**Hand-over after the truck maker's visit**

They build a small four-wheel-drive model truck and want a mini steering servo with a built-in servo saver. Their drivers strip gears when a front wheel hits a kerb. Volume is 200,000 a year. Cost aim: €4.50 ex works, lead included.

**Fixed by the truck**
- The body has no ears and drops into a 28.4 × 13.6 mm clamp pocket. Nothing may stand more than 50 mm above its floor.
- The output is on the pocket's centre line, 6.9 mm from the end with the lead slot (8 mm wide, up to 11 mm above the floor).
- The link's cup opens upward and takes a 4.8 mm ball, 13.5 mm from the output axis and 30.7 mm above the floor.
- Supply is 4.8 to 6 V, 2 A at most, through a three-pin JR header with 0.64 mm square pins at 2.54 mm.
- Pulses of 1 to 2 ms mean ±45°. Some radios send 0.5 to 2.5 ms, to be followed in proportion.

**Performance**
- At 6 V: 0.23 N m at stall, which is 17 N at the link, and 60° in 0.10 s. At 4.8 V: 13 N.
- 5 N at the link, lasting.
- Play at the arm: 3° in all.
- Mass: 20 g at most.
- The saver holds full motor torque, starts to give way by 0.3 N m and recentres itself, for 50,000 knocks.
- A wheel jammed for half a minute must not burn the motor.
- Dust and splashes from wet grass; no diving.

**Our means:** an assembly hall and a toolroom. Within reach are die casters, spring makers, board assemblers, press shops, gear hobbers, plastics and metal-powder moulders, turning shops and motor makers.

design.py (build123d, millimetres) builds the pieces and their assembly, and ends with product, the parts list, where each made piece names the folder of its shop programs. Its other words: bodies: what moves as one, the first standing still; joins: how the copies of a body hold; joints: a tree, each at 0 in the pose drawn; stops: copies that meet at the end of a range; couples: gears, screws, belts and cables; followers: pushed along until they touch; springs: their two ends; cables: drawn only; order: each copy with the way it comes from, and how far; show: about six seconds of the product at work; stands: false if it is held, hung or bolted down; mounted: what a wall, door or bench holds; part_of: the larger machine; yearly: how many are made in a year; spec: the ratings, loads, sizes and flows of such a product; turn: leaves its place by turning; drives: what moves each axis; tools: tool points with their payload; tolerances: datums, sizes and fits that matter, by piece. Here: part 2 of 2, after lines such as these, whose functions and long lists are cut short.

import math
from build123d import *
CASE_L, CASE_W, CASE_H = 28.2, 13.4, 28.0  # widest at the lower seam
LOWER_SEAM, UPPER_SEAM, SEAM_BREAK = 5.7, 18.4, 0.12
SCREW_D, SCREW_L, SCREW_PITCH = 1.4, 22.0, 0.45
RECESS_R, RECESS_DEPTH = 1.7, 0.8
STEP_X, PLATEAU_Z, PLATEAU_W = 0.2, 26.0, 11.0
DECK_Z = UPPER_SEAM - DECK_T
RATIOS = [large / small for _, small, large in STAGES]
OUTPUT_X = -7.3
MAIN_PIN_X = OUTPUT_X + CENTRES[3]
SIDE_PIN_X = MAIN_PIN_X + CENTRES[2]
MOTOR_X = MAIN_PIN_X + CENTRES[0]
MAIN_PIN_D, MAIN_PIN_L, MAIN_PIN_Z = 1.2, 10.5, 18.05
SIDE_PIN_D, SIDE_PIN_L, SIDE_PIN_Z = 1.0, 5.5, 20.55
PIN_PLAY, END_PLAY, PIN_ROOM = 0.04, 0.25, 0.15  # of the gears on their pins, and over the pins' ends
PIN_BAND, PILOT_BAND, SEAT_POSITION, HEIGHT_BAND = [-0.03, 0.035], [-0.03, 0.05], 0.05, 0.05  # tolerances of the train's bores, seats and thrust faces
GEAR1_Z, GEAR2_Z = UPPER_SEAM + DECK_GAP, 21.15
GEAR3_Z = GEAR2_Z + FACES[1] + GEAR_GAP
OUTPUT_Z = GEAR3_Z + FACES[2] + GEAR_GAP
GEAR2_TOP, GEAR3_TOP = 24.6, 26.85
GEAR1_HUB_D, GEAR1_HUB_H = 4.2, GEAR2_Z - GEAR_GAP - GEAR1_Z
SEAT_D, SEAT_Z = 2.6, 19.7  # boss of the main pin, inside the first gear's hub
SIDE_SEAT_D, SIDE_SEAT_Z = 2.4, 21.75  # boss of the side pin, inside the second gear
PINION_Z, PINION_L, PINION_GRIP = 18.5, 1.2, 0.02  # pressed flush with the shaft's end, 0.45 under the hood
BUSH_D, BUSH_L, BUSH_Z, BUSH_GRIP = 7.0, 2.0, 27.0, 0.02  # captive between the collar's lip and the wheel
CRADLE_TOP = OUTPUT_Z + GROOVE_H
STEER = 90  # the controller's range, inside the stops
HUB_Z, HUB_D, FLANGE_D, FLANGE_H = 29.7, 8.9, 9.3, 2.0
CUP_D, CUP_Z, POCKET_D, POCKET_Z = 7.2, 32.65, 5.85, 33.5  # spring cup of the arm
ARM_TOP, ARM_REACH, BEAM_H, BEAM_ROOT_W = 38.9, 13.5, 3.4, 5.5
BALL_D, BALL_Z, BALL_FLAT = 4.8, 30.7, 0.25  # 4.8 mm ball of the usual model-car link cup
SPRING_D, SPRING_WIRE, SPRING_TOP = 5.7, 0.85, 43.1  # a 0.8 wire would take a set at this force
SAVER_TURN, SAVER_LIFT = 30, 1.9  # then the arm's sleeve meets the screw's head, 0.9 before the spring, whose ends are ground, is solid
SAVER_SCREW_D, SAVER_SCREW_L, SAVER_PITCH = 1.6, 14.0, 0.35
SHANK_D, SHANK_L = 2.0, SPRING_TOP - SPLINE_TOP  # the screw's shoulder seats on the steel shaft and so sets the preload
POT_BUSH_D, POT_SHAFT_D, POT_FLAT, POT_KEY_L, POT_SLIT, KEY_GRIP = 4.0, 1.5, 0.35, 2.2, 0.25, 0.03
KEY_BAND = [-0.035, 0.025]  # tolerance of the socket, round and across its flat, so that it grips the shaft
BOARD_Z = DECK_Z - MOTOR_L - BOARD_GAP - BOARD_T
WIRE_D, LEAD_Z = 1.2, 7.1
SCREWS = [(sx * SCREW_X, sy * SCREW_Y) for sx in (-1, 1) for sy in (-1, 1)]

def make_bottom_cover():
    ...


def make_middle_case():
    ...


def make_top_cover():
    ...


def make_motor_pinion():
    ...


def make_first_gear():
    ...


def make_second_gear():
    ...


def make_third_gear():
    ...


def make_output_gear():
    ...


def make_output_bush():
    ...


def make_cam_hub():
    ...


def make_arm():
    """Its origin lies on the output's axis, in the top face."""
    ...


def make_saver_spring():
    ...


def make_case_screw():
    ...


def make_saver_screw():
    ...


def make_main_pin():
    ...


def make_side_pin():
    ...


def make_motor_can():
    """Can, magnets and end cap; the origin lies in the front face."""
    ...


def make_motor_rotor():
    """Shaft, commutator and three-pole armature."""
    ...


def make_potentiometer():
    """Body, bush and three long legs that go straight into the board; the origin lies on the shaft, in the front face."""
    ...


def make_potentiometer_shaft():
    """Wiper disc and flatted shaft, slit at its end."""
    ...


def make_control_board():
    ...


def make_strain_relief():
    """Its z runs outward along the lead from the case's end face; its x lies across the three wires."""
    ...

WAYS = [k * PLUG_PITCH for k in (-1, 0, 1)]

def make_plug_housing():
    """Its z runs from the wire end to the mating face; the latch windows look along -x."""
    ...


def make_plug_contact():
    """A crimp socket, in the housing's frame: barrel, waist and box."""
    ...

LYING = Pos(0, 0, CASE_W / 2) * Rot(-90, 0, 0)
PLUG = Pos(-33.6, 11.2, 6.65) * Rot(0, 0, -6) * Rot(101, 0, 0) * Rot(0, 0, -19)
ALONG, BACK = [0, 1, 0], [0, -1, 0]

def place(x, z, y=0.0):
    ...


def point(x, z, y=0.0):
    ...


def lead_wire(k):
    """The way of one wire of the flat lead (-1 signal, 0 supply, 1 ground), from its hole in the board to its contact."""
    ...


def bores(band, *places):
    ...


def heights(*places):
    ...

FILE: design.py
if __name__ == "__main__":
    case_screw, contact = make_case_screw(), make_plug_contact()
    assembly = Compound(children=[
        LYING * make_middle_case(),  # Middle case-1
        LYING * make_top_cover(),  # Top cover-1
        LYING * make_bottom_cover(),  # Bottom cover-1
        *[place(x, RECESS_DEPTH, y) * Rot(180, 0, 0) * case_screw for x, y in SCREWS],  # Case screw
        place(MOTOR_X, DECK_Z) * make_motor_can(),  # Motor can-1
        place(MOTOR_X, DECK_Z) * make_motor_rotor(),  # Motor rotor-1
        place(MOTOR_X, PINION_Z) * make_motor_pinion(),  # Motor pinion-1
        place(MAIN_PIN_X, MAIN_PIN_Z) * make_main_pin(),  # Main gear pin-1
        place(SIDE_PIN_X, SIDE_PIN_Z) * make_side_pin(),  # Side gear pin-1
        place(MAIN_PIN_X, GEAR1_Z) * make_first_gear(),  # First gear-1
        place(SIDE_PIN_X, GEAR2_Z) * make_second_gear(),  # Second gear-1
        place(MAIN_PIN_X, GEAR3_Z) * make_third_gear(),  # Third gear-1
        place(OUTPUT_X, OUTPUT_Z) * make_output_gear(),  # Output gear-1
        place(OUTPUT_X, BUSH_Z) * make_output_bush(),  # Output bush-1
        place(OUTPUT_X, DECK_Z) * make_potentiometer(),  # Potentiometer-1
        place(OUTPUT_X, DECK_Z) * make_potentiometer_shaft(),  # Potentiometer shaft-1
        place(0, BOARD_Z) * make_control_board(),  # Control board-1
        place(-CASE_L / 2, LEAD_Z) * Rot(0, -90, 90) * make_strain_relief(),  # Strain relief-1
        place(OUTPUT_X, HUB_Z) * make_cam_hub(),  # Cam hub-1
        place(OUTPUT_X, ARM_TOP) * make_arm(),  # Steering arm-1
        place(OUTPUT_X, POCKET_Z) * make_saver_spring(),  # Saver spring-1
        place(OUTPUT_X, SPRING_TOP) * make_saver_screw(),  # Saver screw-1
        PLUG * make_plug_housing(),  # Plug housing-1
        *[PLUG * Pos(0, y, 0) * contact for y in WAYS],  # Plug contact
    ])

MOTOR = "brushed DC motor N20, 12 x 10 x 15, 1 mm shaft, 6 V, 26000 rpm, stall 1.4 mN m at 1.2 A"
POT = "servo potentiometer 5k linear, 220 degrees, 8.4 x 10, flatted and slit 1.5 mm shaft of glass-filled plastic, legs 12.5 long"
LEAD = "JR servo plug, 3 crimp sockets at 2.54 mm, 3 A"
PINION = "brass motor pinion, module 0.3, 8 teeth, pressure angle 25, profile shift +0.4, tip 3.15, for a 1 mm shaft"

product = {
    "name": "RC car steering servo",
    "yearly": 200000,
    "pieces": {
        "Middle case": {"folder": "middle_case", "material": "PARA-GF50", "finish": "#2b2d2c plastic"},  # polyarylamide, for the blows on the cradle's stop
        "Top cover": {"folder": "top_cover", "material": "PBT-GF30", "finish": "#2b2d2c plastic"},
        "Bottom cover": {"folder": "bottom_cover", "material": "PBT-GF30", "finish": "#2b2d2c plastic"},
        "First gear": {"folder": "first_gear", "material": "acetal (POM)", "finish": "#f0eee6 plastic"},
        "Second gear": {"folder": "second_gear", "material": "stainless steel 420", "finish": "steel"},  # hardened
        "Third gear": {"folder": "third_gear", "material": "stainless steel 420", "finish": "steel"},  # hardened
        "Output gear": {"folder": "output_gear", "material": "stainless steel 420", "finish": "steel"},  # hardened
        "Control board": {"folder": "control_board", "material": "FR4", "finish": "green plastic"},
        "Strain relief": {"folder": "strain_relief", "material": "TPU", "finish": "#f4f3ee plastic"},
        "Cam hub": {"folder": "cam_hub", "material": "PA6-GF30", "finish": "#303132 plastic"},
        "Steering arm": {"folder": "steering_arm", "material": "PA6-GF30", "finish": "#303132 plastic"},
        "Saver spring": {"folder": "saver_spring", "material": "spring steel", "finish": "nickel"},
        "Case screw": {"bought": "thread-forming pan head screw 1.4 x 22, cross recess", "material": "steel", "finish": "blackened steel",
                       "threads": [{"male": True, "d": SCREW_D, "pitch": -SCREW_PITCH, "from": [0, 0, -SCREW_L + 6], "to": [0, 0, -SCREW_L]}]},
        "Saver screw": {"bought": "truss head shoulder screw 2 x 11.5, M1.6 x 2.5, head 6, cross recess, thread lock patch", "material": "steel", "finish": "blackened steel",
                        "threads": [{"male": True, "d": SAVER_SCREW_D, "pitch": SAVER_PITCH, "from": [0, 0, -SHANK_L], "to": [0, 0, -SAVER_SCREW_L]}]},
        "Main gear pin": {"bought": "hardened ground steel pin 1.2 x 10.5", "material": "steel", "finish": "steel"},
        "Side gear pin": {"bought": "hardened ground steel pin 1 x 5.5", "material": "steel", "finish": "steel"},
        "Output bush": {"bought": "oil-filled sintered bronze bush 5 x 7 x 2", "material": "bronze", "finish": "bronze"},
        "Motor pinion": {"bought": PINION, "material": "brass", "finish": "brass"},
        "Motor can": {"bought": MOTOR, "material": "steel", "finish": "zinc steel", "grams": 3.8},
        "Motor rotor": {"bought": MOTOR, "material": "steel", "finish": "copper", "grams": 1.6},
        "Potentiometer": {"bought": POT, "material": "plastic", "finish": "#2f6b4a plastic", "grams": 0.6},
        "Potentiometer shaft": {"bought": POT, "material": "plastic", "finish": "black plastic", "grams": 0.1},
        "Plug housing": {"bought": LEAD, "material": "plastic", "finish": "#303235 plastic", "grams": 0.25},
        "Plug contact": {"bought": LEAD, "material": "brass", "finish": "nickel", "grams": 0.07},
    },
    "bodies": {
        "case": ["Middle case-1"],
        "output": ["Output gear-1", "Potentiometer shaft-1", "Cam hub-1", "Saver screw-1", "Saver spring-1"],
        "arm": ["Steering arm-1"],
        "third gear": ["Third gear-1"],
        "second gear": ["Second gear-1"],
        "first gear": ["First gear-1"],
        "rotor": ["Motor rotor-1", "Motor pinion-1"],
    },
    "joins": [
        ["Motor pinion-1", "Motor rotor-1", "press"],
        ["Motor can-1", "Middle case-1", "glue"],
        ["Potentiometer-1", "Middle case-1", "glue"],
        ["Control board-1", "Motor can-1", "solder"],
        ["Control board-1", "Potentiometer-1", "solder"],
        ["Output bush-1", "Top cover-1", "press"],
        ["Main gear pin-1", "Middle case-1", "glue"],
        ["Side gear pin-1", "Middle case-1", "glue"],
        ["Cam hub-1", "Output gear-1", "press"],
    ],
    "joints": [
        {"name": "steering", "type": "hinge", "on": "case", "moves": "output", "at": point(OUTPUT_X, BUSH_Z + BUSH_L / 2), "axis": BACK, "range": [-STEER, STEER]},
        {"name": "saver", "type": "turn-slide", "on": "output", "moves": "arm", "at": point(OUTPUT_X, CUP_Z), "axis": ALONG,
         "range": {"slide": [0, SAVER_LIFT], "turn": [-SAVER_TURN, SAVER_TURN]}},
        {"name": "third gear", "type": "hinge", "on": "case", "moves": "third gear", "at": point(MAIN_PIN_X, GEAR3_Z + 1), "axis": BACK},
        {"name": "second gear", "type": "hinge", "on": "case", "moves": "second gear", "at": point(SIDE_PIN_X, SIDE_SEAT_Z + 1), "axis": BACK},
        {"name": "first gear", "type": "hinge", "on": "case", "moves": "first gear", "at": point(MAIN_PIN_X, SEAT_Z + 1), "axis": BACK},
        {"name": "rotor", "type": "hinge", "on": "case", "moves": "rotor", "at": point(MOTOR_X, DECK_Z), "axis": BACK},
    ],
    "stops": [{"joint": "saver.slide", "at": SAVER_LIFT, "between": ["Steering arm-1", "Saver screw-1"]}],
    "couples": [
        {"follows": "third gear", "drive": "steering", "ratio": -RATIOS[3], "between": ["Third gear-1", "Output gear-1"]},
        {"follows": "second gear", "drive": "third gear", "ratio": -RATIOS[2], "between": ["Second gear-1", "Third gear-1"]},
        {"follows": "first gear", "drive": "second gear", "ratio": -RATIOS[1], "between": ["First gear-1", "Second gear-1"]},
        {"follows": "rotor", "drive": "first gear", "ratio": -RATIOS[0], "between": ["Motor pinion-1", "First gear-1"]},
    ],
    "followers": [{"joint": "saver.slide", "between": ["Steering arm-1", "Cam hub-1"], "toward": -1}],
    "springs": [{"copy": "Saver spring-1", "from": ["arm", point(OUTPUT_X, POCKET_Z)], "to": ["output", point(OUTPUT_X, SPRING_TOP)]}],
    # Peak is the stall torque and speed the free speed, both at 6 V; rated is a third of stall, an estimate.
    "drives": [{"joint": "steering", "by": ["Motor can-1", "Motor rotor-1"], "rated": 0.08, "peak": 0.23, "speed": 600, "brake": False}],
    "tools": [{"on": "Steering arm-1", "at": point(OUTPUT_X + ARM_REACH, BALL_Z), "payload_kg": 1.3}],  # the link's push at stall on 4.8 V, given as a weight
    # Supply: 4.8 to 6 V from the car's speed controller on the red and brown wires, 0.14 A running and 1.2 A at stall; the wires bear 2 A, the plug 3 A.
    # Logic: 3.3 V, 5 mA, from the board's regulator. The yellow wire brings the pulse, 0.5 to 2.5 ms for the whole range, to the controller's capture input.
    # Motor: the board's 1.8 A H-bridge, through the two tags soldered into the board; it coasts when the pulses cease. No brake, no stop button.
    # Potentiometer: 3.3 V, wiper and ground through its three legs, soldered into the board; the wiper goes to the controller's ADC.
    # The controller's firmware is loaded through pads under the board and is no part of this design. It closes the loop, stores the centre, brakes the motor before reversing it,
    # and guards the motor: after 2 s of full drive with the wiper standing still it falls back to the rated third (0.4 A, 0.8 W).
    "cables": [{"d": WIRE_D, "finish": colour, "through": lead_wire(k)} for k, colour in ((-1, "#e8a90c plastic"), (0, "#dc3238 plastic"), (1, "#5e3434 plastic"))],
    "order": [
        {"put": ["Middle case-1"]},
        {"group": "motor", "steps": [{"put": ["Motor can-1", "Motor rotor-1"]}, {"put": ["Motor pinion-1"], "from": ALONG, "travel": 5}]},
        {"put": ["@motor"], "from": BACK, "travel": 18},
        {"put": ["Potentiometer-1", "Potentiometer shaft-1"], "from": BACK, "travel": 24},
        # The lead comes with its plug and strain relief on, and is soldered to the board beforehand; tags and legs are soldered from the open side
        {"put": ["Plug housing-1", "Plug contact-1", "Plug contact-2", "Plug contact-3"], "from": BACK, "travel": 8},
        {"put": ["Strain relief-1"], "from": BACK, "travel": 8},
        {"put": ["Control board-1"], "from": BACK, "travel": 8},
        {"put": ["Main gear pin-1", "Side gear pin-1"], "from": ALONG, "travel": 10},
        # Pins, teeth, cradle and the saver's cam are greased as they go together
        {"put": ["First gear-1"], "from": ALONG, "travel": 12},
        {"put": ["Second gear-1"], "from": ALONG, "travel": 10},
        {"put": ["Third gear-1"], "from": ALONG, "travel": 10},
        {"put": ["Output gear-1"], "from": ALONG, "travel": 10},
        {"group": "cover", "steps": [{"put": ["Top cover-1"]}, {"put": ["Output bush-1"], "from": BACK, "travel": 12}]},
        {"put": ["@cover"], "from": ALONG, "travel": 16},
        {"put": ["Bottom cover-1"], "from": BACK, "travel": 8},
        {"put": [f"Case screw-{k}" for k in (1, 2, 3, 4)], "from": BACK, "travel": 24},
        {"put": ["Cam hub-1"], "from": ALONG, "travel": 6},
        {"put": ["Steering arm-1"], "from": ALONG, "travel": 16},
        {"put": ["Saver spring-1"], "from": ALONG, "travel": 10},
        {"put": ["Saver screw-1"], "from": ALONG, "travel": 16},
    ],
    "show": [
        {"move": {"steering": 45}, "seconds": 0.8},
        {"move": {"steering": -15}, "seconds": 0.9},
        {"move": {"steering": STEER}, "seconds": 1.2},
        {"move": {"steering": 30}, "seconds": 0.8},
        {"move": {"saver.turn": SAVER_TURN}, "seconds": 0.5},
        {"move": {"saver.turn": -SAVER_TURN}, "seconds": 0.8},
        {"move": {"saver.turn": 0}, "seconds": 0.4},
        {"move": {"steering": 0}, "seconds": 0.6},
    ],
    "stands": False,
    "mounted": ["Middle case-1"],  # the car's clamp holds all three parts of the case
    "part_of": "RC car",
    # The seats of the train are placed from the main pin's, in moulds whose core pins are corrected after the first shots
    "tolerances": {
        "Middle case": {"datums": [[0, CASE_W / 2 - 0.5, UPPER_SEAM], [MAIN_PIN_X, 0, SEAT_Z - 0.7], [SIDE_PIN_X, SIDE_PIN_D / 2, SIDE_SEAT_Z - 0.7]],
                        "features": [*bores(PIN_BAND, (MAIN_PIN_X, SEAT_Z - 0.7), (SIDE_PIN_X, SIDE_SEAT_Z - 0.7)),
                                     *bores(PILOT_BAND, (MOTOR_X, DECK_Z + 0.55), (OUTPUT_X, CRADLE_TOP - 0.7)),
                                     *heights((MAIN_PIN_X + 1.1, SEAT_Z), (SIDE_PIN_X + 1, SIDE_SEAT_Z), (OUTPUT_X - 2, CRADLE_TOP))]},
        "Top cover": {"datums": [[0, CASE_W / 2 - 0.5, UPPER_SEAM], [MAIN_PIN_X, 0, CASE_H], [SIDE_PIN_X, 0, PLATEAU_Z - 0.3]],
                      "features": [*bores(PIN_BAND, (MAIN_PIN_X, CASE_H), (SIDE_PIN_X, PLATEAU_Z - 0.3)), *bores(PILOT_BAND, (OUTPUT_X, BUSH_Z + BUSH_L / 2)),
                                   *heights((MAIN_PIN_X + 1.1, GEAR3_TOP + END_PLAY), (SIDE_PIN_X + 1, GEAR2_TOP + END_PLAY))]},
        **{gear: {"features": [{"at": [0, 0, GEAR1_HUB_H], "size": PIN_BAND}]} for gear in ("First gear", "Second gear", "Third gear")},
        "Output gear": {"features": [{"at": [0, 0, POT_KEY_L / 2], "d": POT_SHAFT_D - KEY_GRIP, "size": KEY_BAND}]},
    },
    "spec": {
        "grams": 17,
        "volts": 6,
        "loads": [{"on": "Steering arm-1", "newtons": 17, "way": [0, 0, 1], "at": point(OUTPUT_X + ARM_REACH, BALL_Z)},  # the link's force at stall
                  {"joint": "steering", "newton_metres": 0.23}],
    },
}
